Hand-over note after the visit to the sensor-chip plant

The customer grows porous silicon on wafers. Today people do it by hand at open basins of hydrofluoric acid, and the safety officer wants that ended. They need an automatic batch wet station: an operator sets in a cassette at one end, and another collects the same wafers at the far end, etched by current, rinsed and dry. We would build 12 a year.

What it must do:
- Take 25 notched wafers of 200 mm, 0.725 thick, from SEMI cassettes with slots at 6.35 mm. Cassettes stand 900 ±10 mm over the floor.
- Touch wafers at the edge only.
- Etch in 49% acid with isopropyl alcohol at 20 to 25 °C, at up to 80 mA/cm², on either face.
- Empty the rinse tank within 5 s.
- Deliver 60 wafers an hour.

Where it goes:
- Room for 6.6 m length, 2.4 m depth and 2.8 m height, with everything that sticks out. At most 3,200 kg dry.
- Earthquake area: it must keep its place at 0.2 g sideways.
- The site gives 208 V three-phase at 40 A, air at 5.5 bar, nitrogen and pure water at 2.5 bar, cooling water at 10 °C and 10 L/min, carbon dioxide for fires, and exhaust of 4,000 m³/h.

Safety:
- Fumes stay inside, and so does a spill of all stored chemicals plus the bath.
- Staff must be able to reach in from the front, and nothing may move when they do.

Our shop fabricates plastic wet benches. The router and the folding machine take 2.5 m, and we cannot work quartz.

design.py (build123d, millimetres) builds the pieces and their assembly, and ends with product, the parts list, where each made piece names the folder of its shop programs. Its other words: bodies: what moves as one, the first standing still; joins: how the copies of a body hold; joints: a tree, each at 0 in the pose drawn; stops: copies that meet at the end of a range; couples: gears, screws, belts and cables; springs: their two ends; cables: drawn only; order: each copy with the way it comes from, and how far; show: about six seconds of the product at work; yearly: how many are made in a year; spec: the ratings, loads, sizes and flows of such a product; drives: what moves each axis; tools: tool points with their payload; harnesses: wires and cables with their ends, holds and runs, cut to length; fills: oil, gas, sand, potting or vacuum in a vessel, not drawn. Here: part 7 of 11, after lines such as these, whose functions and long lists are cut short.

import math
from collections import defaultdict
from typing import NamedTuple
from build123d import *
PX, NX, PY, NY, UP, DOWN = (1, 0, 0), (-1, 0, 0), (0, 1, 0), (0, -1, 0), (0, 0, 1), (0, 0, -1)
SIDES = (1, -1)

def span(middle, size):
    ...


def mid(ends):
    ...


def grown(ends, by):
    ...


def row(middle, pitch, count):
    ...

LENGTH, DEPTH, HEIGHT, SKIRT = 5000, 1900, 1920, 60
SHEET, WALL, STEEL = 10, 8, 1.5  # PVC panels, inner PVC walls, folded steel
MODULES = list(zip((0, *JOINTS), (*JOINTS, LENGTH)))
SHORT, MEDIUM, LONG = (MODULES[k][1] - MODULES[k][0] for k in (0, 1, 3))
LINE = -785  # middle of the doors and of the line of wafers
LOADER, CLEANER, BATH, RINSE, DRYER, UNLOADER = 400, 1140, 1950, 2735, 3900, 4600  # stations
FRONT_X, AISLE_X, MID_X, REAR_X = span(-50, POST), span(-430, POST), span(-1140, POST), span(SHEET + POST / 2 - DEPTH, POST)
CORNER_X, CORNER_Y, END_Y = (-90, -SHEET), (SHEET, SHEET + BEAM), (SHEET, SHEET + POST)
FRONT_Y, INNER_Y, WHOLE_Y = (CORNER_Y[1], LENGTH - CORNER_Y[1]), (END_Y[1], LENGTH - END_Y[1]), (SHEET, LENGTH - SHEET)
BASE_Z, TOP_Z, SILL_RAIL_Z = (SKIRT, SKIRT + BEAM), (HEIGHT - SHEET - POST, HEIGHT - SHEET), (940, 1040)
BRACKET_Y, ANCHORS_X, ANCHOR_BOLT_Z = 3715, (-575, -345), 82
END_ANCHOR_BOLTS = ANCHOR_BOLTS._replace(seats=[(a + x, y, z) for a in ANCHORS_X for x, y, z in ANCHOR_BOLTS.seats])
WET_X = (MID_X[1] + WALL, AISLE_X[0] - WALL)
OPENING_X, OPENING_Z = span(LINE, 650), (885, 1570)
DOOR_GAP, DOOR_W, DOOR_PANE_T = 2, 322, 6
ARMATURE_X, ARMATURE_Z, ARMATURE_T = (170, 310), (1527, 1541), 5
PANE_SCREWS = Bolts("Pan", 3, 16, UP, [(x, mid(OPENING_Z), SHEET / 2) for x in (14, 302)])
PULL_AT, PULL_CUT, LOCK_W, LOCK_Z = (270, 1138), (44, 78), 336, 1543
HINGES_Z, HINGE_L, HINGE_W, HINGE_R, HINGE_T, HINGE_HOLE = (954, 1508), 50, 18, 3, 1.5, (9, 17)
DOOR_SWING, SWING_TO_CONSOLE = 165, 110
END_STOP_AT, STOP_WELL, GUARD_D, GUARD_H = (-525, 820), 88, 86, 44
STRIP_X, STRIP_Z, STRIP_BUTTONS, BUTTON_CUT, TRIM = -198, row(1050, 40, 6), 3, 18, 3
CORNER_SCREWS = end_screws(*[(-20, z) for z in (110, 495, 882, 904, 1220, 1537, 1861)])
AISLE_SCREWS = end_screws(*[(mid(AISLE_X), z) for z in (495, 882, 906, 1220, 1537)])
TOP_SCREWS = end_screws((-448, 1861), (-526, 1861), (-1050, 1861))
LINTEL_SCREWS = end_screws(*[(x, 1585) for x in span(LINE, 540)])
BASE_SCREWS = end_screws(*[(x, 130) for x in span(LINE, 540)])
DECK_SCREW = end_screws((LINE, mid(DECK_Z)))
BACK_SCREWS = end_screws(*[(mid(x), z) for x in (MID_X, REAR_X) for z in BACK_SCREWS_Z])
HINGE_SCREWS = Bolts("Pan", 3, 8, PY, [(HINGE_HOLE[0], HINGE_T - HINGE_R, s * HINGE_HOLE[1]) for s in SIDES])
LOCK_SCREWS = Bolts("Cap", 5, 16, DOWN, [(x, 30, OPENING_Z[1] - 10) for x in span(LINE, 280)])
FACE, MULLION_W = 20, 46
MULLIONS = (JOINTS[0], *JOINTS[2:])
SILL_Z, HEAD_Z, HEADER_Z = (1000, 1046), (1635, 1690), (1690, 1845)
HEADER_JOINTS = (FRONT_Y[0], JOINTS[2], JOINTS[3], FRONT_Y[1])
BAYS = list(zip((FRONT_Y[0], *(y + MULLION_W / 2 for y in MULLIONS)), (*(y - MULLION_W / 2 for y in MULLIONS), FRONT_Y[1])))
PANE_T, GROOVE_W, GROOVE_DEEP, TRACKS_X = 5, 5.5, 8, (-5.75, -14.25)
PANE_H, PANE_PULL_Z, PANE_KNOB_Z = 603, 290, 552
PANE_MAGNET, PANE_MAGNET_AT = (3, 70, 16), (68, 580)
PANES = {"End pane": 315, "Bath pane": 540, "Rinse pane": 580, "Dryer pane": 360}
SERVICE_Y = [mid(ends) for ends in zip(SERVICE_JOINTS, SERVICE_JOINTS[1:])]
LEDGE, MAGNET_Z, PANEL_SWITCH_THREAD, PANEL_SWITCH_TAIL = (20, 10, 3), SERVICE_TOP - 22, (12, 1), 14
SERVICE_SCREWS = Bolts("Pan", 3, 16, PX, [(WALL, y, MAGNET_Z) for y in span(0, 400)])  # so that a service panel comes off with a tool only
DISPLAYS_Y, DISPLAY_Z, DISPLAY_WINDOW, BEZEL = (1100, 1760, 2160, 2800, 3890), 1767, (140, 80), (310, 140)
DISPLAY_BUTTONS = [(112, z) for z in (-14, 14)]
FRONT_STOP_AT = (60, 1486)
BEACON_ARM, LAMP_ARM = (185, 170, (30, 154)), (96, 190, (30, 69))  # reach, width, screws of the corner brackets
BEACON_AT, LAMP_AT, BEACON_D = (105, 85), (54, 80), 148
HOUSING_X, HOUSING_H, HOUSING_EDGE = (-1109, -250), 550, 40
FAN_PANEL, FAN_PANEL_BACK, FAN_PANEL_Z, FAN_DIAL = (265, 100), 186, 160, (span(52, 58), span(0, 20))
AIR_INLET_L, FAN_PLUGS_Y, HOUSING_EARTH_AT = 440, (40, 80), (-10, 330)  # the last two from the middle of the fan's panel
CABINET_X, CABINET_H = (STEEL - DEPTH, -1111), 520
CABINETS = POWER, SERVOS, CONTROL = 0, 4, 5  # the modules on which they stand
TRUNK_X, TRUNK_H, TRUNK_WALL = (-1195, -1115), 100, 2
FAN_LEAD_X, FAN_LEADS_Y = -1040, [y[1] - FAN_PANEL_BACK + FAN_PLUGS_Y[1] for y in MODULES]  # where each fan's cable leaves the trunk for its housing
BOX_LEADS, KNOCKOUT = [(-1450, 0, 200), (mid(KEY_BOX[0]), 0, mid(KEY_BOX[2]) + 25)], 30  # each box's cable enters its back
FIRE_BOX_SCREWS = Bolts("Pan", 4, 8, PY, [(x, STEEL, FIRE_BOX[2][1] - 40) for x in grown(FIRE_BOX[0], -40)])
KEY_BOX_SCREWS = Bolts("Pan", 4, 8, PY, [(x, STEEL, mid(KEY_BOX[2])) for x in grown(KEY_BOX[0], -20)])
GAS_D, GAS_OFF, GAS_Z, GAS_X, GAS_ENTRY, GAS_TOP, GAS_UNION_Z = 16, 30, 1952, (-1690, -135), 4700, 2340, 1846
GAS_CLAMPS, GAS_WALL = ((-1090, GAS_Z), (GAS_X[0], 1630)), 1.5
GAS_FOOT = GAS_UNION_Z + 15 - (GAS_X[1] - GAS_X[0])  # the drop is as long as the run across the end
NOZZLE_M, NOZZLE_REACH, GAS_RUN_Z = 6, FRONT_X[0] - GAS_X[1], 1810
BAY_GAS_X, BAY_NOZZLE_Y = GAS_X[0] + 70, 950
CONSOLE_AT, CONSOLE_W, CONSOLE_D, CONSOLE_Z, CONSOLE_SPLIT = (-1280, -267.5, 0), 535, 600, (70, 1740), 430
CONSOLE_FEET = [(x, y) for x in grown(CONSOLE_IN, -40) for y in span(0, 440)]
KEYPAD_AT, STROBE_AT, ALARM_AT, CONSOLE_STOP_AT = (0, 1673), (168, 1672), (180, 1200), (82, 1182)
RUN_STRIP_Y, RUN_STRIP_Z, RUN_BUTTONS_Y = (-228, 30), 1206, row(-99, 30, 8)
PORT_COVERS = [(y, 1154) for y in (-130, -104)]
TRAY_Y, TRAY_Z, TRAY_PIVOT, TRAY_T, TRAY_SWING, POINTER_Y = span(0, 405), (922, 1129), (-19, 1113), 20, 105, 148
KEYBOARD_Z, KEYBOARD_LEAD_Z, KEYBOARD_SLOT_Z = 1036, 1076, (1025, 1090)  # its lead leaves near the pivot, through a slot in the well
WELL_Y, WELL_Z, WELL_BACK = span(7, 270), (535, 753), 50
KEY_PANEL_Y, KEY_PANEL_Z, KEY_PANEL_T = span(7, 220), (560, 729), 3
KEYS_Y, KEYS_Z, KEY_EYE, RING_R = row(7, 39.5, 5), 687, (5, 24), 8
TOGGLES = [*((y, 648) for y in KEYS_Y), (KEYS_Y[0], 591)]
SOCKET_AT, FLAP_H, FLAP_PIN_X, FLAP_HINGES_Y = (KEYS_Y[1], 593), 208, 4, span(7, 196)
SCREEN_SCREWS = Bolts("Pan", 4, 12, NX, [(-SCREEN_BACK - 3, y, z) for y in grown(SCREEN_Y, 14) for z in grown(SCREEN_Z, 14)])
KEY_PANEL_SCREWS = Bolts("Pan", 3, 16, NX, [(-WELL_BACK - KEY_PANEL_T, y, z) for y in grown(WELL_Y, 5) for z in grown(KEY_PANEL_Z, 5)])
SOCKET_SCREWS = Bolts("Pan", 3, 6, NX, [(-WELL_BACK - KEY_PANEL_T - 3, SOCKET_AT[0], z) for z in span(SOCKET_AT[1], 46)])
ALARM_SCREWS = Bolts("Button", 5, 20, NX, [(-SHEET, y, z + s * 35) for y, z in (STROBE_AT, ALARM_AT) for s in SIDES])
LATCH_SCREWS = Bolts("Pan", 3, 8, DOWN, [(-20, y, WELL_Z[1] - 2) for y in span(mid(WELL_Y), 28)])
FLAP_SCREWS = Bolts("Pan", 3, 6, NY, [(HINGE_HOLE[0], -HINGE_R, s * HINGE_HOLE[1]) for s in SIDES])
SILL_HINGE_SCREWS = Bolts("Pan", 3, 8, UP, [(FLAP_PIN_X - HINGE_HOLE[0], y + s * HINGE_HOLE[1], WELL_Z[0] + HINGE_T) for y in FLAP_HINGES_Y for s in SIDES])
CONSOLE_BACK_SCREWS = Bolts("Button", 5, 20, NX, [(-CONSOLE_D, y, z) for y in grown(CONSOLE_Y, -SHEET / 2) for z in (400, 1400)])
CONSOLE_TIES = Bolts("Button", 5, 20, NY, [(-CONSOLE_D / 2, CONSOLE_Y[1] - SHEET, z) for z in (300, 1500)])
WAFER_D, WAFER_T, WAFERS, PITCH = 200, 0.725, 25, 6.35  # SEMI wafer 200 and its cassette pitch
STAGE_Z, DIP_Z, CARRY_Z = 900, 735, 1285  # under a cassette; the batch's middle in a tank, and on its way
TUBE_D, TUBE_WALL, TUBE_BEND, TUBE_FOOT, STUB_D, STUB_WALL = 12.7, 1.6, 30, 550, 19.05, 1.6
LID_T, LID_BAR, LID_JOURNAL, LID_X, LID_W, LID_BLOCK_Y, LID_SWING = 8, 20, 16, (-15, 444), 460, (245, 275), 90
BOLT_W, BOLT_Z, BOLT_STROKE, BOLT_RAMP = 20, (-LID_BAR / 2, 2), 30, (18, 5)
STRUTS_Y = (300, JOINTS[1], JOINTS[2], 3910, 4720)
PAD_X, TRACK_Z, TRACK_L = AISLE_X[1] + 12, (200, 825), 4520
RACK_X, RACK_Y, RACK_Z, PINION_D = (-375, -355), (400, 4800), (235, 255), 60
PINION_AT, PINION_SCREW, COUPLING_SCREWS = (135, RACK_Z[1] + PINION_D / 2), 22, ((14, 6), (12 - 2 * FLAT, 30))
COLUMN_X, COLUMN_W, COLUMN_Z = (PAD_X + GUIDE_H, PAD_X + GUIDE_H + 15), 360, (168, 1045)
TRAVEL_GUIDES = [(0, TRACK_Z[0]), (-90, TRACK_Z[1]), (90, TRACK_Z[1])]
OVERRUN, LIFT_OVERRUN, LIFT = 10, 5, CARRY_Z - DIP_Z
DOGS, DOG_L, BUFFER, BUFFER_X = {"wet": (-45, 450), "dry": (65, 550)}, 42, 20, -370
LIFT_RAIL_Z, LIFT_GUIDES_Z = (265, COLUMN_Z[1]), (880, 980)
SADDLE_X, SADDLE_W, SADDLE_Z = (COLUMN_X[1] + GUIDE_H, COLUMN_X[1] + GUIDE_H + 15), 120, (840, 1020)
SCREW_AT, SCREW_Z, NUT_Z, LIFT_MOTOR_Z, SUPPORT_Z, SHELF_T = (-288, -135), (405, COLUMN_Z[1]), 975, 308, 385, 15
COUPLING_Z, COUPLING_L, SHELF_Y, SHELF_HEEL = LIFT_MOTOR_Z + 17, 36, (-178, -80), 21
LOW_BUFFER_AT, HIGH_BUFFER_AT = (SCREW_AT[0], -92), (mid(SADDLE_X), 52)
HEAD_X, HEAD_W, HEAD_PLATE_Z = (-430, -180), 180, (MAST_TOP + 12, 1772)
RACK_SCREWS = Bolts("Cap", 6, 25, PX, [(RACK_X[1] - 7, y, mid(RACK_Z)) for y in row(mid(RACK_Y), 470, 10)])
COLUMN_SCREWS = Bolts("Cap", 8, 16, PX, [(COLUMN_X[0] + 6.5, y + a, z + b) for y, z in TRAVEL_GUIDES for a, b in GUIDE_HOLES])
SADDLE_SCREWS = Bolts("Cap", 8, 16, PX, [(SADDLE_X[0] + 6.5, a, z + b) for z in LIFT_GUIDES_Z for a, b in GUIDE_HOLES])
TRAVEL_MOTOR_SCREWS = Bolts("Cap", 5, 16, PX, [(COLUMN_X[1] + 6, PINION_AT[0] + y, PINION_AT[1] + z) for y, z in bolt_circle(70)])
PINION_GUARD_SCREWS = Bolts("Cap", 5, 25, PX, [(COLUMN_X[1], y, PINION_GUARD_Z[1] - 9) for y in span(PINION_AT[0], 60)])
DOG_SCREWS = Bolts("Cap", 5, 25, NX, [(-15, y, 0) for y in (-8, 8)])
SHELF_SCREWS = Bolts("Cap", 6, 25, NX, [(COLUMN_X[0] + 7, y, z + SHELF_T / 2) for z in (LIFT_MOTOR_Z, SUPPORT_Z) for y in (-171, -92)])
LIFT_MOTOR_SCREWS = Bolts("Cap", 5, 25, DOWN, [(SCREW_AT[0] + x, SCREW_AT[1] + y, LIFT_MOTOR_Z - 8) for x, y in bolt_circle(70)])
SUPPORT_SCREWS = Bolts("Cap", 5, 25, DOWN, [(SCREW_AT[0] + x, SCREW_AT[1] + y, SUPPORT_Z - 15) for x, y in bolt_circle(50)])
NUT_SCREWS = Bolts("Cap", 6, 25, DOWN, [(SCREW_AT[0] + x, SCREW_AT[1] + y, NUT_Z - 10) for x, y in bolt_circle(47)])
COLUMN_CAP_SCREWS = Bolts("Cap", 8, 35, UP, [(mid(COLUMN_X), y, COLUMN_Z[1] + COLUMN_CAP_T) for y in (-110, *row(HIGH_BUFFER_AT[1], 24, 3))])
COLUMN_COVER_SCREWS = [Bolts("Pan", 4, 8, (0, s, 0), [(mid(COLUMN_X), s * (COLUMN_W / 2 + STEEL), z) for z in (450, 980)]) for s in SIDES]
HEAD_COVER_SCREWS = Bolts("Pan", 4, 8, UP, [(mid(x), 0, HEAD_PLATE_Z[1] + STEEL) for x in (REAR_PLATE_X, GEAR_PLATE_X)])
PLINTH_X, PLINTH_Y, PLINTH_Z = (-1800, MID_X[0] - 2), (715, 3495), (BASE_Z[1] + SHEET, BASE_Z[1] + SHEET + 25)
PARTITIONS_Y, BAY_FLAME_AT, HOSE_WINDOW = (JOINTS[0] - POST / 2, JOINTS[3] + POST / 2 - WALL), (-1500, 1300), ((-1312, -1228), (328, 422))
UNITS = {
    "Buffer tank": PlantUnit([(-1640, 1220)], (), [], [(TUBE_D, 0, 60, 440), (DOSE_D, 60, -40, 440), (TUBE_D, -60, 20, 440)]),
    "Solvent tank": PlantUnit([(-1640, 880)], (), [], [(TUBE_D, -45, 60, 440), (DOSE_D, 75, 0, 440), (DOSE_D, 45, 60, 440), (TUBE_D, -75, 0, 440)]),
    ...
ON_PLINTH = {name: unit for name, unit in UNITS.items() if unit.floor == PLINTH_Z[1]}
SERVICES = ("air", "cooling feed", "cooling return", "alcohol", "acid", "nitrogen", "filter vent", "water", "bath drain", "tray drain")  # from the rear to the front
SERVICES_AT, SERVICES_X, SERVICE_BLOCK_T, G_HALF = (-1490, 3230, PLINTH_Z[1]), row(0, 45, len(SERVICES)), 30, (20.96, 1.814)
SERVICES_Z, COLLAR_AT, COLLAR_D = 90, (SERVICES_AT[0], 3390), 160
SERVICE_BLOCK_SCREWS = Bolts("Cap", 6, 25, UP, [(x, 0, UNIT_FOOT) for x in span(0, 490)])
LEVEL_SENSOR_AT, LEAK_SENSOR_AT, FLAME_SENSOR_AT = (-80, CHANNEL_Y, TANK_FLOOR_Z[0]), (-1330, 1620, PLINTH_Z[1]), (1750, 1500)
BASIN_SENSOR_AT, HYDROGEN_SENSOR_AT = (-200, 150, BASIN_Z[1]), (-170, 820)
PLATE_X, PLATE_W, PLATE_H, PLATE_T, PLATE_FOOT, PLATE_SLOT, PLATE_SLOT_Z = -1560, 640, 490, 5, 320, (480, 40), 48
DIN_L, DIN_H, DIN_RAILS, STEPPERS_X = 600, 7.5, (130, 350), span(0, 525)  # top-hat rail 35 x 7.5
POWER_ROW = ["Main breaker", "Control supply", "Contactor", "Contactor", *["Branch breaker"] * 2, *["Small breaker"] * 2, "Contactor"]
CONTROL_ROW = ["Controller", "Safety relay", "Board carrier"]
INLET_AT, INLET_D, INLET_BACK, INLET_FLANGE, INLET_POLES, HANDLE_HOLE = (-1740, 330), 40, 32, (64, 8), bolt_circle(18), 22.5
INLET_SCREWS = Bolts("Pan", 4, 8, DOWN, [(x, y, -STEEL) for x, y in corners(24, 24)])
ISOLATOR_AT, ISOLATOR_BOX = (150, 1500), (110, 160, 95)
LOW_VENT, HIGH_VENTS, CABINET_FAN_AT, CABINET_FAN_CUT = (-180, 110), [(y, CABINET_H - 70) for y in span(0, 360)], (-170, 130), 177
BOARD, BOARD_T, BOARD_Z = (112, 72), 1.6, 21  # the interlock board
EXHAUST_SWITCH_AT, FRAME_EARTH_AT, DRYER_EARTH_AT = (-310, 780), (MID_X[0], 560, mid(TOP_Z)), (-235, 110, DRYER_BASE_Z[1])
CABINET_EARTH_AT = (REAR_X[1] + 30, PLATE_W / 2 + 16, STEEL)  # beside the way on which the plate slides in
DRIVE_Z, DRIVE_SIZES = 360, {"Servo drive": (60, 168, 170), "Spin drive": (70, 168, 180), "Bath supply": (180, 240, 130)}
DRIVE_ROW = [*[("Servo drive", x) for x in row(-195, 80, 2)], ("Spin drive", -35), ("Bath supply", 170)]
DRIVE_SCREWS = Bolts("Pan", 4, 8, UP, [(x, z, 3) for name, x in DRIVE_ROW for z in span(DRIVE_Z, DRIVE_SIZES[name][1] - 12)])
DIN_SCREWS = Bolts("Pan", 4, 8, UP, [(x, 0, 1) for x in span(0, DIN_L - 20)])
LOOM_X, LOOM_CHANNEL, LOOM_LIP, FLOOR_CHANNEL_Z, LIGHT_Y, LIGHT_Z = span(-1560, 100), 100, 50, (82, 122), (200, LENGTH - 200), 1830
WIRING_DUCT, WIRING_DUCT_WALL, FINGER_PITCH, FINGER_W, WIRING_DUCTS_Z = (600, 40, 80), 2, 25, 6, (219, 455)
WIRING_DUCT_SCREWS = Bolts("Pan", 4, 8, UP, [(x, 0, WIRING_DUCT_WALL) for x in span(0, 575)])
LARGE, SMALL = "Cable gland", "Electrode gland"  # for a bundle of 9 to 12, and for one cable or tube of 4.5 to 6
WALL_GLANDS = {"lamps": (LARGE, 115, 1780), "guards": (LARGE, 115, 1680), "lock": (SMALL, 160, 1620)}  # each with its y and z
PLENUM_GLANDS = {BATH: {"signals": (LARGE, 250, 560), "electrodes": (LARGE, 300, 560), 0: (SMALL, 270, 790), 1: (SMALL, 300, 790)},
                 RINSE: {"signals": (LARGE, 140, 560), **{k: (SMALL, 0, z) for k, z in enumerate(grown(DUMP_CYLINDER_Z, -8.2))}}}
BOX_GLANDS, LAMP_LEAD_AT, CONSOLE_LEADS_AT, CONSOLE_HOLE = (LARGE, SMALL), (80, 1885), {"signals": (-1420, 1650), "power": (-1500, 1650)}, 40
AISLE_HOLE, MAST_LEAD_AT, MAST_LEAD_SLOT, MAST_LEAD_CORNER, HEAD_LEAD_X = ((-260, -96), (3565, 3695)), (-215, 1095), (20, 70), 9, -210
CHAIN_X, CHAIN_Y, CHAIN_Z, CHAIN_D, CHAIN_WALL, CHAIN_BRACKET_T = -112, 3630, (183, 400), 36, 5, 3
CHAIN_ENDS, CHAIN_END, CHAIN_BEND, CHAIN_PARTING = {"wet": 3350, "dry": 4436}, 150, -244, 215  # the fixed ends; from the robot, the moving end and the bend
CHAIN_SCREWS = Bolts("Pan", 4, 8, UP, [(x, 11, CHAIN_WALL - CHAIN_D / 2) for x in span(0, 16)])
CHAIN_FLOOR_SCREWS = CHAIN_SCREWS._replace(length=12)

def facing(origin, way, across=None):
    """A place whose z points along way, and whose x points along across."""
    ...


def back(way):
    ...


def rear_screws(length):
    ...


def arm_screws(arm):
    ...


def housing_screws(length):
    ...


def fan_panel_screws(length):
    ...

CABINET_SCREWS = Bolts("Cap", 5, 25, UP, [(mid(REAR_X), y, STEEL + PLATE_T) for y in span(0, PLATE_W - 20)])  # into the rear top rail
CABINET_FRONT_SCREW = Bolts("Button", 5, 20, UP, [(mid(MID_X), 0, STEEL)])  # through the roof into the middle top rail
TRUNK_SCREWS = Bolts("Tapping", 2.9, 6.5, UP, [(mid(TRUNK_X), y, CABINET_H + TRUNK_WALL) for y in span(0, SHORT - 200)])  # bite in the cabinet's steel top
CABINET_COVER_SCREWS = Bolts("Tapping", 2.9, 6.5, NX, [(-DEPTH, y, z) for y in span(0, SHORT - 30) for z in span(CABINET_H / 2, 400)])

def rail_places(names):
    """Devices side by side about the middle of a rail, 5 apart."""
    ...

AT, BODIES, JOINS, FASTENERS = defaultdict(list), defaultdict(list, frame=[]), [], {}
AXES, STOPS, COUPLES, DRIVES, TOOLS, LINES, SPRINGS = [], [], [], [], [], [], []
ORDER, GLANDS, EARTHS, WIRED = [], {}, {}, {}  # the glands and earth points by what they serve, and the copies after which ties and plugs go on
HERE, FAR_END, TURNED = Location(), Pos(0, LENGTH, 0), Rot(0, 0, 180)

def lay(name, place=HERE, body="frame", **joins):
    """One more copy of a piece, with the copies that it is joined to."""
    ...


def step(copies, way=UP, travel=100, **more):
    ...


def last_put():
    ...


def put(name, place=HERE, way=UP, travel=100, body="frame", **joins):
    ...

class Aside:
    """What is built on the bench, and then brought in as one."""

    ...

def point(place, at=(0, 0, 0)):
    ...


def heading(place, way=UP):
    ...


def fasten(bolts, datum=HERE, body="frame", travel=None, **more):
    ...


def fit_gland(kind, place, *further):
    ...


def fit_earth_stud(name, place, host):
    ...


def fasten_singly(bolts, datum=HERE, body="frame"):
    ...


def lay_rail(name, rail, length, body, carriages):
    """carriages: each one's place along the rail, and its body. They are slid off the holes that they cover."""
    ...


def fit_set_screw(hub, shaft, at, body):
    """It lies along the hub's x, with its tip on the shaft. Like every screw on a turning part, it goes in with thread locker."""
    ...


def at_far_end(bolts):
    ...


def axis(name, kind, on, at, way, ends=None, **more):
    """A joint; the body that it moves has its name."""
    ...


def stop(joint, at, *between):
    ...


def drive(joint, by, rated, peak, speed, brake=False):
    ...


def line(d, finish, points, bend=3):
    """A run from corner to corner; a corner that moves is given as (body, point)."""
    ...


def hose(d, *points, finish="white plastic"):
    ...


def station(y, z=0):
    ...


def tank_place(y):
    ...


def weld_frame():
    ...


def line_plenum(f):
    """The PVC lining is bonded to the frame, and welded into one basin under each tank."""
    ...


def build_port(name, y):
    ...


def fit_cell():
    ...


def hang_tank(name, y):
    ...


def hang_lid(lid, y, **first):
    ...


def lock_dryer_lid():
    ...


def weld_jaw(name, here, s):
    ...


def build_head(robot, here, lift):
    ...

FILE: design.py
def build_robot(robot, y, reach, buffers):
    here = Pos(0, y, 0)
    travel, lift, screw_body, pinion_body = (f"{robot} {part}" for part in ("travel", "lift", "lift screw", "pinion"))

    def on_screw(z):
        return here * Pos(*SCREW_AT, z)

    shaft_end = on_screw(LIFT_MOTOR_Z) * Rot(0, 0, -90)
    coupling = shaft_end * Pos(0, 0, COUPLING_Z - LIFT_MOTOR_Z)
    with Aside(f"{robot} robot", path=[[45, 0, 0], [0, 0, 608], [-40, 0, 0], [0, 0, 1200]]):
        put("Column", here, body=travel)
        flange = here * facing((COLUMN_X[1], *PINION_AT), NX, NY)
        travel_motor = step([lay("Travel motor", flange * Rot(0, 0, 90), travel), lay("Travel motor shaft", flange, pinion_body)], PX)
        fasten_singly(TRAVEL_MOTOR_SCREWS, here, travel)
        pinion = put("Travel pinion", flange, NX, 40, pinion_body)
        fit_set_screw(flange, 16, PINION_SCREW, pinion_body)
        put("Pinion guard", here, NX, 50, travel)
        fasten(PINION_GUARD_SCREWS, here, travel)
        dog = put("Travel dog", here * Pos(COLUMN_X[0], *DOGS[robot]), NX, body=travel)
        fasten(DOG_SCREWS, AT["Travel dog"][-1], travel, 60)
        lay_rail("Lift", here * facing((COLUMN_X[1], 0, mid(LIFT_RAIL_Z)), PX, UP), LIFT_RAIL_Z[1] - LIFT_RAIL_Z[0], travel,
                 [(z - mid(LIFT_RAIL_Z), lift) for z in LIFT_GUIDES_Z])
        with Aside(f"{robot} mast", PX):
            saddle = put("Saddle", here, body=lift)
            lug = put("Nut lug", here, NY, body=lift, weld=[saddle])
            put("Head base", here, body=lift, weld=[put("Mast", here, PX, body=lift, weld=[saddle])])
        fasten(SADDLE_SCREWS, here, lift, 120)
        with Aside(f"{robot} ball screw", DOWN, 700):
            put("Bearing shelf", here, body=travel)
            step([lay("Screw support", on_screw(SUPPORT_Z), travel), lay("Screw support inner", on_screw(SCREW_Z[0] - 40), screw_body)], DOWN, 50)
            fasten(SUPPORT_SCREWS, here, travel)
            low = put("Buffer", here * Pos(*LOW_BUFFER_AT, SUPPORT_Z + SHELF_T), body=travel)
            ball_screw = step([lay("Ball screw", on_screw(SCREW_Z[0]), screw_body), lay("Ball nut", on_screw(NUT_Z), lift)])
            put("Lift coupling", coupling, DOWN, 40, screw_body)
        fasten(NUT_SCREWS, here, lift)
        put("Motor shelf", here, DOWN, body=travel)
        fasten(SHELF_SCREWS, here, travel, 35)
        lift_motor = step([lay("Lift motor", on_screw(LIFT_MOTOR_Z), travel), lay("Lift motor shaft", shaft_end, screw_body)], DOWN)
        fasten(LIFT_MOTOR_SCREWS, here, travel)
        for shaft, at in COUPLING_SCREWS:
            fit_set_screw(coupling, shaft, at, screw_body)
        with Aside(f"{robot} column cap", path=[[0, 0, 40], [-150, 0, 0]]):
            cap = put("Column cap", here, body=travel)
            step([lay("Screw bearing inner", on_screw(SCREW_Z[1]), screw_body, press=[ball_screw[0]]),
                  lay("Screw bearing outer", on_screw(SCREW_Z[1]), travel, press=[cap])], DOWN, 30)
            high = put("Buffer", here * facing((*HIGH_BUFFER_AT, COLUMN_Z[1]), DOWN), DOWN, body=travel)
        fasten(COLUMN_CAP_SCREWS, here, travel, 35)
        build_head(robot, here, lift)
        GLANDS[robot] = put(LARGE, here * Pos(HEAD_LEAD_X, 0, HEAD_PLATE_Z[0]), UP, 160, lift)
    fasten(COLUMN_SCREWS, here, travel)
    WIRED[robot] = last_put()
    put("Head cover", here, UP, 180, lift)
    fasten(HEAD_COVER_SCREWS, here, lift)
    with Aside(f"{robot} column cover", path=[[3, 0, 0], [0, 0, 1600]]):
        put("Chain bracket", here * Pos(0, CHAIN_END + CHAIN_SCREWS.seats[0][1], 0), PX, body=travel, weld=[put("Column cover", here, body=travel)])
    for screws in COLUMN_COVER_SCREWS:
        fasten(screws, here, travel)
    step([lay("Long chain" if robot == "wet" else "Short chain", here * Pos(CHAIN_X, 0, 0)), lay("Chain loop", here * Pos(CHAIN_X, 0, 0), travel)], in_place="opened")
    fasten(CHAIN_FLOOR_SCREWS, Pos(CHAIN_X, CHAIN_ENDS[robot], CHAIN_Z[0]))
    fasten(CHAIN_SCREWS, here * Pos(CHAIN_X, CHAIN_END, CHAIN_Z[1]), travel)
    WIRED["chain", robot] = last_put()
    ends = (reach[0] - y - OVERRUN, reach[1] - y + OVERRUN)
    axis(travel, "slide", "frame", (COLUMN_X[0], y, TRACK_Z[0]), PY, ends)
    axis(pinion_body, "hinge", travel, point(flange), PX)
    first = {"after": {"lid bolt": BOLT_STROKE, "dryer lid": LID_SWING, travel: DRYER - y}} if robot == "dry" else {}  # it goes right down only into the open dryer
    axis(lift, "slide", travel, (SADDLE_X[0], y, mid(SADDLE_Z)), UP, (-LIFT - LIFT_OVERRUN, LIFT_OVERRUN), **first)
    axis(screw_body, "hinge", travel, point(on_screw(SCREW_Z[0])), UP)
    for end, buffer in zip(ends, buffers):
        stop(travel, end, dog, buffer)
    stop(lift, -LIFT - LIFT_OVERRUN, lug, low)
    stop(lift, LIFT_OVERRUN, saddle, high)
    COUPLES.append({"follows": pinion_body, "drive": travel, "ratio": -360 / (math.pi * PINION_D), "between": [pinion, "Rack-1"], "unit": True})
    COUPLES.append({"follows": screw_body, "drive": lift, "ratio": -360 / 5, "between": ball_screw, "unit": True})
    drive(travel, travel_motor, 790, 1830, 450, brake=True)
    drive(lift, lift_motor, 1430, 4290, 200, brake=True)
    bar = weld_jaw(f"{robot} jaws", here, 1)
    if robot == "wet":  # the second jaw is set to the batch
        step([lay("Wafer", station(y, CARRY_Z) * Pos(x, 0, 0), lift) for x in row(0, PITCH, WAFERS)], NY, 250)
    weld_jaw(f"{robot} second jaw", here, -1)
    TOOLS.append({"on": bar, "at": point(here, (LINE, 0, CARRY_Z)), "payload_kg": 1.35})


def lay_track():
    robots = {"wet": (CLEANER, (LOADER, DRYER)), "dry": (UNLOADER, (DRYER, UNLOADER))}  # both reach the dryer; the controller keeps them apart
    put("Rack", HERE, PX)
    fasten(RACK_SCREWS, travel=40)
    for z in TRACK_Z:
        lay_rail("Travel", facing((PAD_X, LENGTH / 2, z), PX, PY), TRACK_L, "frame",
                 [(y + a - LENGTH / 2, f"{robot} travel") for robot, (y, reach) in robots.items() for a, b in TRAVEL_GUIDES if b == z])
    for robot, (y, reach) in robots.items():
        buffers = [put("Buffer", facing((BUFFER_X, STRUTS_Y[k] + 10 * s, DOGS[robot][1]), (0, s, 0)), (0, s, 0), 30)
                   for k, s in zip(FRAME["stops"][robot], SIDES)]
        build_robot(robot, y, reach, buffers)


def build_plant():
    floors = ["Service floor-1", "Service floor-2"]
    with Aside("chemical plant", NY, 3600):
        plinth = put("Plant plinth", weld=floors)
        put("Inlet collar", Pos(*COLLAR_AT, PLINTH_Z[0]), weld=[plinth])
        kerbs = step([lay("Long kerb", Pos(x, 0, PLINTH_Z[1]), weld=[plinth]) for x in grown(PLINTH_X, -SHEET / 2)])
        step([lay("Short kerb", Pos(0, y, PLINTH_Z[1]), weld=[plinth, *kerbs]) for y in grown(PLINTH_Y, -SHEET / 2)])
        for name, unit in ON_PLINTH.items():
            for x, y in unit.places:
                foot = Pos(x, y, unit.floor)
                put(name, foot, rests=[] if unit.holes else [plinth])
                if unit.holes:
                    fasten(unit.screws, foot)
        put("Leak sensor", Pos(LEAK_SENSOR_AT), rests=[plinth])
    put("Service block", Pos(SERVICES_AT))
    fasten(SERVICE_BLOCK_SCREWS, Pos(SERVICES_AT), travel=50)
    step([lay("Drip ledge", weld=[kerbs[1], "Bath plenum wall-1"])], path=[[0, 0, 20], [-65, 0, 0], [0, -2400, 0]])
    put("Partition", Pos(0, PARTITIONS_Y[0], 0), NY, 1500, weld=floors[:1], glue=[FRAME["posts"][1]])
    put("Hydrogen sensor", facing((MID_X[1], BATH + HYDROGEN_SENSOR_AT[0], HYDROGEN_SENSOR_AT[1]), NX), NX)
    put("Exhaust switch", facing((MID_X[1], BATH + EXHAUST_SWITCH_AT[0], EXHAUST_SWITCH_AT[1]), NX), NX)
    for y in (FLAME_SENSOR_AT[0], LENGTH - FLAME_SENSOR_AT[0]):
        put("Flame sensor", facing((MID_X[1], y, FLAME_SENSOR_AT[1]), NX), NX)
    put("Flame sensor", facing((BAY_FLAME_AT[0], PARTITIONS_Y[0], BAY_FLAME_AT[1]), NY), NY)
    put("Work light", Pos(WET_X[0], 0, LIGHT_Z), PX, glue=["Back wall-1", "Back wall-2"])


def plate_face(k):
    return facing((PLATE_X, mid(MODULES[k]), HEIGHT + STEEL), NX, NY)


def fit_mounting_plate(k):
    face, upper = plate_face(k), {POWER: POWER_ROW, CONTROL: CONTROL_ROW}.get(k)

    def fit_rail(y, devices):
        rail = put("Top hat rail", face * Pos(0, y, 0), NX)
        fasten(DIN_SCREWS, face * Pos(0, y, 0))
        return step([lay(name, face * Pos(x, y, DIN_H), snap=[rail]) for name, x in devices], NX)

    with Aside(f"mounting plate {k + 1}", NX, 450):
        put("Mounting plate", face)
        for y in WIRING_DUCTS_Z[:1 + bool(upper)]:
            put("Wiring duct", face * Pos(0, y, 0), NX)
            fasten(WIRING_DUCT_SCREWS, face * Pos(0, y, 0), travel=90)
        fit_rail(DIN_RAILS[0], [("Terminal row", 0)] + [("Stepper driver", x) for x in STEPPERS_X if not upper])
        if upper:
            devices = fit_rail(DIN_RAILS[1], rail_places(upper))
        else:
            step([lay(name, face * Pos(x, DRIVE_Z, 0)) for name, x in DRIVE_ROW], NX)
            fasten(DRIVE_SCREWS, face)
        if k == CONTROL:
            put("Interlock board", AT["Board carrier"][0] * Pos(0, 0, BOARD_Z), NX, snap=[devices[-1]])
        WIRED[k] = last_put()

def build_roof(f):
    kinds = (("Loader", "Short"), ("Bath", "Medium"), ("Bath", "Medium"), ("Rinse", "Long"), ("Dryer", "Short"), ("Unloader", "Short"))
    tops = [Pos(0, mid(y), HEIGHT) for y in MODULES]
    put("Gas nozzle", Pos(GAS_X[1], BATH, mid(TOP_Z)), NX, 30)
    put("Gas nozzle", Pos(MID_X[0] - NOZZLE_REACH, BAY_NOZZLE_Y, mid(TOP_Z)), NX, 30)
    for here, (roof, size) in zip(tops, kinds):
        put(f"{roof} roof", here, UP, 600, glue=f["top"])
    for k, (here, (roof, size)) in enumerate(zip(tops, kinds)):
        length, middle = MODULES[k][1] - MODULES[k][0], here * Pos(mid(HOUSING_X), 0, 0)
        put("Long fan filter unit" if size == "Long" else "Fan filter unit", middle, rests=[f"{roof} roof-{1 + (k == 2)}"])
        with Aside(f"filter housing {k + 1}", UP, 600):
            wrap = put(f"{size} housing", here)
            for place in (middle, middle * TURNED):
                put("Housing end", place * Pos(0, -length / 2, 0), heading(place, NY), weld=[wrap])
            panel = here * Pos(HOUSING_X[1], length / 2 - FAN_PANEL_BACK, FAN_PANEL_Z)
            fit_earth_stud(("housing", k), panel * facing((-STEEL, HOUSING_EARTH_AT[0], HOUSING_EARTH_AT[1] - FAN_PANEL_Z), NX), wrap)
            put("Trunk bush", Pos(FAN_LEAD_X, FAN_LEADS_Y[k], HEIGHT + HOUSING_H), UP, 20, snap=[wrap])
            step([lay(f"Fan {part}", panel) for part in ("panel", "controller", "lamp")], PX)
            fasten(fan_panel_screws(length), here)
        fasten(housing_screws(length), here)
    put("Housing keeper", Pos(0, 0, HEIGHT), UP, 600, glue=["Bath roof-1", "Bath roof-2", "Rinse roof-1"])
    for k in CABINETS:
        here, near = tops[k], tops[k] * Pos(0, -SHORT / 2, 0)
        with Aside(f"cabinet {k + 1}", UP, 600):
            shell = put("Cabinet shell", here)
            sheets = [shell, put("Cabinet floor", here, NX, weld=[shell])]
            fit_earth_stud(("cabinet", k), here * Pos(CABINET_EARTH_AT), sheets[1])
            put("Cabinet end" if k else "Fire panel end", near, NY, weld=sheets)
            if k != POWER:
                put("Cabinet end", here * Pos(0, SHORT / 2, CABINET_H) * Rot(180, 0, 0), PY, weld=sheets)
            else:
                inlet = here * facing((INLET_AT[0], SHORT / 2, INLET_AT[1]), PY, UP)
                put("Inlet end", here * Pos(0, SHORT / 2, 0), PY, weld=sheets)
                put("Mains inlet", inlet, PY)
                fasten(INLET_SCREWS, inlet, travel=60)
                step([lay("Fire panel", near), lay("Fire panel window", near)], NY)
                put("Release box", near, NY)
                fasten(FIRE_BOX_SCREWS, near, travel=60)
                fasten(KEY_BOX_SCREWS, near, travel=60)
                for name, kind, (x, _, z) in zip(("Fire panel", "Release box"), BOX_GLANDS, BOX_LEADS):
                    GLANDS[name] = fit_gland(kind, near * facing((x, STEEL, z), PY))
    top = Pos(0, 0, HEIGHT + CABINET_H)
    with Aside("cable trunk"):
        trunk = put("Cable trunk", top)
        put("Trunk cap", top, NY, weld=[trunk])
        put("Trunk cap", top * Pos(0, LENGTH - TRUNK_WALL, 0), PY, weld=[trunk])
        step([lay("Trunk bush", top * facing((mid(TRUNK_X), mid(MODULES[k]), 0), DOWN), snap=[trunk]) for k in CABINETS], DOWN, 20)
    for k in CABINETS:
        fasten(CABINET_FRONT_SCREW, tops[k])
        fasten(TRUNK_SCREWS, tops[k])
        WIRED["trunk", k] = last_put()
        fit_mounting_plate(k)
        fasten(CABINET_SCREWS, tops[k])


def close_cabinets():
    for k in CABINETS:
        here = Pos(0, mid(MODULES[k]), HEIGHT)
        if k == SERVOS:
            with Aside("fan cover", NX, 150):
                put("Cabinet fan", here * facing((-DEPTH, *CABINET_FAN_AT), NX, NY), NX, 150, snap=[put("Fan cover", here)])
        else:
            put("Cabinet cover", here, NX)
        fasten(CABINET_COVER_SCREWS, here)


def fit_stop_button(place):
    put("Stop guard", place, heading(place))
    step([lay("Stop button body", place), lay("Stop button head", place)], heading(place), 120)


def sink_stop_button(behind, panel):
    put("Stop well", behind, heading(behind, DOWN), weld=[panel])
    fit_stop_button(behind * Pos(0, 0, -32))


def hang_door(name, x, y, s, out):
    """s: the way along x in which the leaf reaches from its hinges; out: the way along y in which it faces."""
    way = (0, out, 0)
    leaf = facing((x + s * DOOR_GAP, y - out * SHEET / 2, 0), (0, -s, 0), (s, 0, 0))
    pins = [(x + s * DOOR_GAP / 2, y + out * HINGE_R, z) for z in HINGES_Z]
    moving, fixed = ([facing(pin, (0, 0, side * out), (side, 0, 0)) for pin in pins] for side in (s, -s))
    with Aside(name, way):
        door = put("Door", leaf, body=name)
        put("Door pane", Pos(0, -out * (SHEET + DOOR_PANE_T) / 2, 0) * leaf, back(way), body=name, glue=[door])
        armature = put("Door armature", Pos(0, -out * (SHEET + ARMATURE_T) / 2, 0) * leaf, back(way), body=name, glue=[door])
        fasten(PANE_SCREWS._replace(out=way, seats=[(x + s * (DOOR_GAP + a), y, z) for a, z, face in PANE_SCREWS.seats]), body=name)
        put("Flush pull", facing((x + s * (DOOR_GAP + PULL_AT[0]), y, PULL_AT[1]), way, PX), way, body=name, snap=[door])
        for a, b in zip(moving, fixed):
            step([lay("Hinge moving leaf", a, name), lay("Hinge fixed leaf", b)], way)
            fasten(HINGE_SCREWS, a, name)
    for place in fixed:
        fasten(HINGE_SCREWS, place)
    lock = f"Door lock-{len(AT['Door lock'])}"
    swing = SWING_TO_CONSOLE if name == "loader rear door" else DOOR_SWING
    axis(name, "hinge", "frame", pins[0], (0, 0, s * out), (0, swing), holds_by="hand")  # when it is shut, the lock's magnet holds it
    stop(name, 0, armature, lock)


def close_end(f, k, name):
    y, out = (0, -1) if k == 0 else (LENGTH, 1)
    way, wall = (0, out, 0), Pos(0, k * (LENGTH - SHEET), 0)
    here = at_far_end if k else (lambda bolts: bolts)
    put("Door lock", Pos(LINE, y, 0) * Rot(0, 0, 180 * k), way)
    fasten(here(LOCK_SCREWS), travel=50)
    for lead, (a, z) in (("lamp", LAMP_LEAD_AT), ("stop", FRONT_STOP_AT)):
        GLANDS[name, lead] = fit_gland(SMALL, facing((CORNER_X[0], y - out * a, z), NX, UP))
    put("End fascia", wall, way, glue=[f["end rails"][k]])
    with Aside(f"{name} button panel", way):
        panel = put("Upper end panel", wall)
        put("Button strip", facing((STRIP_X, y, mid((STRIP_Z[0], STRIP_Z[-1]))), way, (-out, 0, 0)), way, glue=[panel])
        step([lay("Green button", facing((STRIP_X, y + out * TRIM, z), way, PX), snap=[panel]) for z in STRIP_Z[:STRIP_BUTTONS]], way)
    with Aside(f"{name} stop panel", way):
        sink_stop_button(facing((END_STOP_AT[0], y - out * SHEET, END_STOP_AT[1]), way, PX), put("Under door panel", wall))
    for panel in ("Lower end panel", "Over door panel", f"{name.capitalize()} rear panel"):
        put(panel, wall, way)
    for screws in (CORNER_SCREWS, AISLE_SCREWS, TOP_SCREWS, LINTEL_SCREWS, BASE_SCREWS, DECK_SCREW, BACK_SCREWS):
        fasten(here(screws))
    step([lay("Anchor angle", Pos(x, y, 0) * Rot(0, 0, 180 * k)) for x in ANCHORS_X], way)
    fasten(here(END_ANCHOR_BOLTS))
    hang_door(f"{name} rear door", OPENING_X[0], y, 1, out)
    hang_door(f"{name} front door", OPENING_X[1], y, -1, out)


def glaze_bay(number, kind, count):
    (a, b), width, z = BAYS[number], PANES[kind], SILL_Z[1] - GROOVE_DEEP
    free = b - a - width
    panes = [(0, a, 1, (0, free)), (1, b, -1, (-free, 0))]
    if count == 3:
        panes = [(0, a, 1, (0, free - width)), (1, a + free / 2, 1, span(0, free)), (0, b, -1, (width - free, 0))]
    for track, y, s, ends in panes:
        name, x = f"window {len(AT['Pane pull']) + 1}", TRACKS_X[track]
        with Aside(name, UP, 620):
            pane = put(kind, Pos(x, y, z) * Rot(0, 0, 90 - 90 * s), body=name)
            put("Pane pull", Pos(x, y + 35 * s, z + PANE_PULL_Z), PX, body=name, glue=[pane])
            put("Pane magnet", Pos(x + PANE_T / 2, y + s * PANE_MAGNET_AT[0], z + PANE_MAGNET_AT[1]), PX, body=name, glue=[pane])
            if track == 0:
                put("Pane knob", facing((x + PANE_T / 2, y + s * (width - 14), z + PANE_KNOB_Z), PX), PX, body=name, glue=[pane])
        axis(name, "slide", "frame", (x, y, z), PY, ends, lifts_off=True)


def close_front(f):
    sill = put("Sill track", HERE, PX, glue=[f["sill"]])
    step([lay("Mullion", Pos(0, y, 0), glue=[post, sill]) for y, post in zip(MULLIONS, f["mullions"])], PX)
    for number, (kind, count) in enumerate((("End pane", 2), ("Bath pane", 3), ("Rinse pane", 2), ("Dryer pane", 2), ("End pane", 2))):
        glaze_bay(number, kind, count)
    head = put("Head track", HERE, UP, 50, glue=f["mullions"])
    step([lay("Pane switch", Pos(-FACE, *point(magnet)[1:]), glue=[head]) for magnet in AT["Pane magnet"]], path=[[0, 0, 100], [100, 0, 0]])
    for k, name in enumerate(("Bath", "Rinse", "Dryer")):
        with Aside(f"{name.lower()} header", PX):
            panel = put(f"{name} header", glue=[head, *f["mullions"][k:k + 2]])
            for y in DISPLAYS_Y:
                if HEADER_JOINTS[k] < y < HEADER_JOINTS[k + 1]:
                    here = Pos(-FACE, y, DISPLAY_Z)
                    put("Display bezel", here * Pos(SHEET, 0, 0), PX, glue=[panel])
                    put("Station panel", here, NX, glue=[panel])
                    step([lay("Dark button", here * facing((SHEET + TRIM, *at), PX, PY), snap=[panel]) for at in DISPLAY_BUTTONS], PX)
    put("Front fascia", HERE, PX, glue=[f["top"][0]])
    covers = step([lay("Corner cover", Pos(-SHEET / 2, k * LENGTH, 0) * Rot(0, 0, 180 * k), glue=[post]) for k, post in enumerate(f["corner"])], PX)
    for y in (FRONT_STOP_AT[0], LENGTH - FRONT_STOP_AT[0]):
        fit_stop_button(facing((0, y, FRONT_STOP_AT[1]), PX))
    put("Lamp bracket", HERE, PX, weld=[covers[0]])
    put("Lamp cheek", HERE, NY)
    fasten(arm_screws(LAMP_ARM))
    step([lay(f"Lamp {part}", Pos(*LAMP_AT, HEIGHT + z)) for part, z in (("pole", 0), ("green lens", 160), ("red lens", 205))])
    put("Beacon bracket", FAR_END, PX, weld=[covers[1]])
    put("Beacon cheek", FAR_END, PY)
    fasten(at_far_end(arm_screws(BEACON_ARM)))
    step([lay(f"Beacon {part}", Pos(BEACON_AT[0], LENGTH - BEACON_AT[1], HEIGHT + z))
          for part, z in (("base", 0), ("amber lens", 118), ("red lens", 223))])


def hang_service_panels(f):
    for k, name in enumerate(("End", "Bath", "Bath", "Bath", "Rinse", "Rinse", "Dryer", "End")):
        here = Pos(-FACE, SERVICE_Y[k], 0)
        with Aside(f"service panel {k + 1}", path=[[0, 0, LEDGE[1]], [150, 0, 0]]):
            panel = put(f"{name} service panel", here, rests=[f["ledge"]])
            put("Panel magnet", here * Pos(0, 0, MAGNET_Z), NX, glue=[panel], magnet=[f["sill"]])
        fasten(SERVICE_SCREWS, here)


def close_rear():
    for k, name in enumerate(("Short", "Bath", "Bath", "Rinse", "Dryer", "Short")):
        here = Pos(REAR_X[0], mid(MODULES[k]), 0)
        if k == POWER:
            with Aside("isolator panel", NX, 200):
                seat = here * facing((0, *ISOLATOR_AT), NX, NY)
                put("Isolator panel", here)
                put("Isolator", seat, PX)
                put("Isolator handle", seat * Pos(0, 0, SHEET), NX)
        else:
            put(f"{name} rear panel", here * Pos(-SHEET, 0, 0) * TURNED if k == 5 else here, NX)
        fasten(rear_screws(MODULES[k][1] - MODULES[k][0]), here)


def pipe_fire_gas():
    (rear, front), y, z = GAS_X, LENGTH + GAS_OFF, GAS_Z
    with Aside("fire gas line"):  # each crimp is a ferrule that the fitting's nut draws tight
        tee = put("Gas tee", Pos(rear, y, z))
        riser = put("Gas riser", Pos(rear, y, z + 15), crimp=[tee])
        top = put("Gas elbow", facing((rear, y, GAS_TOP), PX, UP), crimp=[riser])
        feed = put("Gas roof pipe", facing((rear, y + 15, GAS_TOP), PY), PY, crimp=[top])
        put("Gas union", facing((rear, 2 * y - GAS_ENTRY, GAS_TOP), PY), PY, crimp=[feed])  # takes the line from the site's cylinder
        nipple = put("Gas nipple", Pos(rear, y, GAS_UNION_Z + 15), DOWN, crimp=[tee])
        union = put("Gas union", Pos(rear, y, GAS_UNION_Z), DOWN, crimp=[nipple])
        drop = put("Gas end pipe", Pos(rear, y, GAS_FOOT), DOWN, crimp=[union])
        put("Pipe clamp", Pos(GAS_CLAMPS[1][0], y, GAS_CLAMPS[1][1]) * Rot(0, 90, 0), DOWN, 1400, clamp=[drop], glue=["Unloader rear panel-1"])
        put("Gas elbow", facing((rear, y, GAS_FOOT - 15), PY, DOWN), DOWN, crimp=[drop])
        run = put("Gas end pipe", facing((rear + 15, y, z), PX), PX, crimp=[tee])
        put("Pipe clamp", Pos(GAS_CLAMPS[0][0], y, z), PX, 1000, clamp=[run], glue=[f"Housing end-{len(AT['Housing end'])}"])
        elbow = put("Gas elbow", Pos(front, y, z), PX, crimp=[run])
        branch = put("Gas roof pipe", facing((front, y - 15, z), NY), NY, crimp=[elbow])
        put("Gas bulkhead", Pos(front, GAS_ENTRY, z), NY, crimp=[branch])
    line(GAS_D, "stainless steel", [(front, GAS_ENTRY, HEIGHT - 25), (front, GAS_ENTRY, GAS_RUN_Z), (front, BATH + 300, GAS_RUN_Z), (front, BATH + 150, GAS_RUN_Z - 70),
                                    (front, BATH, GAS_RUN_Z - 70), (front, BATH, mid(TOP_Z) - 15)])
    low, horn, under = GAS_FOOT - 15, MID_X[0] - NOZZLE_REACH, GAS_RUN_Z - 110  # the drop feeds the nozzle in the chemical bay
    line(GAS_D, "stainless steel", [(rear + 15, y, low), (BAY_GAS_X, y, low), *[(BAY_GAS_X, INNER_Y[1] - 40, at) for at in (low, GAS_RUN_Z)],
                                    *[(BAY_GAS_X, BAY_NOZZLE_Y, at) for at in (GAS_RUN_Z, under)], *[(horn, BAY_NOZZLE_Y, at) for at in (under, mid(TOP_Z) - 15)]])


def fit_key_panel(here):
    with Aside("key panel", NX):
        put("Key panel", here)
        put("Pendant socket", here * Pos(-WELL_BACK, *SOCKET_AT), NX)
        fasten(SOCKET_SCREWS, here)
        toggles = [here * facing((-WELL_BACK, y, z), PX, DOWN) for y, z in TOGGLES]
        step([lay("Toggle switch", place) for place in toggles], NX, 40)
        step([lay("Toggle nut", place) for place in toggles], PX, 40)
        for n, y in enumerate(KEYS_Y):
            switched_on = n == 3
            place = here * facing((-WELL_BACK, y, KEYS_Z), PX, NY if switched_on else DOWN)
            key = step([lay("Key switch", place), lay("Switch key", place)], PX)[1]
            put("Key switch nut", place * Pos(0, 0, -KEY_PANEL_T - 4), NX)
            middle = Vector(point(place, (KEY_EYE[0], 0, KEY_EYE[1]))) + Vector(0, *(polar(RING_R + 0.4, 200) if switched_on else (0, -RING_R - 0.8)))
            hang = Vector(0, *polar(1, -40 if y == KEYS_Y[-1] else -90))
            spare = put("Spare key", facing(middle + hang * (RING_R + 0.8), PX, hang), PX)
            ring = step([lay("Key ring", facing(middle, PX), linked=[key, spare])], in_place="opened")[0]
        middle -= Vector(0, 0, 2 * RING_R - 1.3)  # a second ring on the last one
        key = put("Cabinet key", facing(middle - Vector(0, 0, RING_R + 1.1), PY, DOWN), PX)
        step([lay("Key ring", facing(middle, PY), linked=[ring, key])], in_place="opened")
    fasten(KEY_PANEL_SCREWS, here)


def hang_key_flap(here):
    latch = put("Flap latch", here, PX)
    fasten(LATCH_SCREWS, here)
    pins = [(FLAP_PIN_X, y, WELL_Z[0] + HINGE_R) for y in FLAP_HINGES_Y]
    with Aside("key flap", PX):
        flap = put("Key flap", here * Pos(FLAP_PIN_X, 0, WELL_Z[0] + HINGE_R), body="key flap")
        strike = put("Flap strike", AT["Key flap"][0], PX, body="key flap", glue=[flap])
        for pin in pins:
            step([lay("Hinge moving leaf", here * facing(pin, PY, DOWN), "key flap"), lay("Hinge fixed leaf", here * facing(pin, PY, NX))], PX)
            fasten(FLAP_SCREWS, here * facing(pin, PY, DOWN), "key flap")
    fasten(SILL_HINGE_SCREWS, here)
    axis("key flap", "hinge", "frame", point(here, pins[0]), NY, (0, 180), holds_by="hand")  # when it is shut, the latch's magnet holds it
    stop("key flap", 180, strike, latch)


def fit_keyboard(here, face):
    with Aside("keyboard well", NX):
        well = put("Tray well", here, glue=[face])
        tray = put("Keyboard tray", here, PX, body="keyboard")
        front = here * Pos(TRAY_PIVOT[0] + TRAY_T / 2, 0, KEYBOARD_Z)
        put("Keyboard", front, PX, body="keyboard", glue=[tray])
        for y, way in zip(TRAY_Y, (PY, NY)):
            place = here * facing((TRAY_PIVOT[0], y, TRAY_PIVOT[1]), way)
            pivot = step([lay("Tray pivot barrel", place, press=[well]), lay("Tray pivot pin", place, "keyboard", press=[tray])], back(way), 50)
    axis("keyboard", "hinge", "frame", point(place), NY, (0, TRAY_SWING), holds_by=pivot)


def build_console():
    here = Pos(CONSOLE_AT)
    with Aside("console", NY):
        face = put("Console face", here)
        step([lay("Screen frame", here, weld=[face]), lay("Key well", here, weld=[face])], NX)
        sink_stop_button(here * facing((-SHEET, *CONSOLE_STOP_AT), PX, PY), face)
        sides = step([lay("Console outer side", here, weld=[face]), lay("Console inner side", here, weld=[face])], NX)
        put("Console top", here, weld=[face, *sides])
        floor = put("Console floor", here, DOWN, weld=sides)
        put("Console kick panel", here, PX, weld=[floor, *sides])
        step([lay("Console foot", here * Pos(x, y, 0)) for x, y in CONSOLE_FEET], DOWN, 90)
        put("Computer", here * Pos(0, 0, CONSOLE_Z[0] + 25), NX, 600, rests=[floor])
        put("Monitor", here, NX, 600)
        fasten(SCREEN_SCREWS, here)
        fit_keyboard(here, face)
        fit_key_panel(here)
        hang_key_flap(here)
        put("Keypad", here * Pos(0, *KEYPAD_AT), PX, glue=[face])
        step([lay("Strobe", here * Pos(0, *STROBE_AT)), lay("Strobe lens", here * Pos(0, *STROBE_AT))], PX)
        put("Pull station", here * Pos(0, *ALARM_AT), PX)
        fasten(ALARM_SCREWS, here)
        put("Run strip", here, PX, glue=[face])
        step([lay("Green button" if y < 0 else "Dark button", here * facing((TRIM, y, RUN_STRIP_Z), PX, PY), snap=[face]) for y in RUN_BUTTONS_Y]
             + [lay("Port cap", here * facing((0, *at), PX, PY), snap=[face]) for at in PORT_COVERS], PX)
    fasten(CONSOLE_TIES, here)


def fit_wall_glands():
    for name, (kind, y, z) in WALL_GLANDS.items():
        for end, at in (("loader", y), ("unloader", LENGTH - y)):
            GLANDS[end, name] = fit_gland(kind, facing((MID_X[1], at, z), NX, UP), [0, 0, -80], [-800, 0, 0])
    for tank, glands in PLENUM_GLANDS.items():
        for name, (kind, y, z) in glands.items():
            GLANDS[tank, name] = fit_gland(kind, facing((MID_X[1], tank + y, z), NX, UP))
    WIRED["machine"] = last_put()


def close_console():
    put("Console back", Pos(CONSOLE_AT), NX)
    fasten(CONSOLE_BACK_SCREWS, Pos(CONSOLE_AT))


FRAME = weld_frame()
line_plenum(FRAME)
build_port("loader", LOADER)
build_port("unloader", UNLOADER)
hang_tank("Cleaner", CLEANER)
hang_tank("Bath", BATH)
fit_cell()
hang_tank("Rinse", RINSE)
hang_lid("bath lid", BATH)
hang_lid("dryer lid", DRYER, after={"lid bolt": BOLT_STROKE})
lock_dryer_lid()
lay_track()
build_plant()
build_roof(FRAME)
close_end(FRAME, 0, "loader")
close_end(FRAME, 1, "unloader")
close_front(FRAME)
pipe_fire_gas()
build_console()
fit_wall_glands()
hang_service_panels(FRAME)
close_cabinets()
close_rear()
close_console()


# ================================================================ lines for acid, water and nitrogen
HOSE_LANE, RISE_LANE = -1240, -1160  # where they run along the wall, and where they rise at it


def port(name, number, copy=0):
    return on_unit(name, *UNITS[name].ports[number][1:], copy)


def on_unit(name, x, y, z, copy=0):
    a, b = UNITS[name].places[copy]
    return a + x, b + y, UNITS[name].floor + z


def level(spot, z):
    return spot[0], spot[1], z


def service(name):
    """A port of the service block, and the corner before it."""
    x, y, z = SERVICES_AT
    return [(x + SERVICES_X[SERVICES.index(name)], y - SERVICE_BLOCK_T / 2 - out, z + SERVICES_Z) for out in (0, 120)]


def arch(d, start, end, z, **more):
    """Up from one port, along the bay, across it, and down into the other."""
    first, last = (p if isinstance(p[0], tuple) else [p] for p in (start, end))
    hose(d, *first, level(first[-1], z), (first[-1][0], last[-1][1], z), level(last[-1], z), *last[::-1], **more)


def along_wall(start, y, z, end_z):
    """Up from a port, along the wall at its own height, and up or down to where it goes in."""
    return [start, level(start, z), (HOSE_LANE, start[1], z), (HOSE_LANE, y, z), *[(RISE_LANE, y, at) for at in (z, end_z) if z != end_z]]


def to_tank(d, start, y, s, foot, hole, z, rise=0):
    """From a port through the plenum wall, and up into a tube in the tank's floor."""
    end, across = point(tank_place(y), (s * foot[0], s * foot[1], TUBE_FOOT + rise)), y + s * hole[0]
    hose(d, *along_wall(start, across, z, hole[1]), (end[0], across, hole[1]), level(end, hole[1]), end)
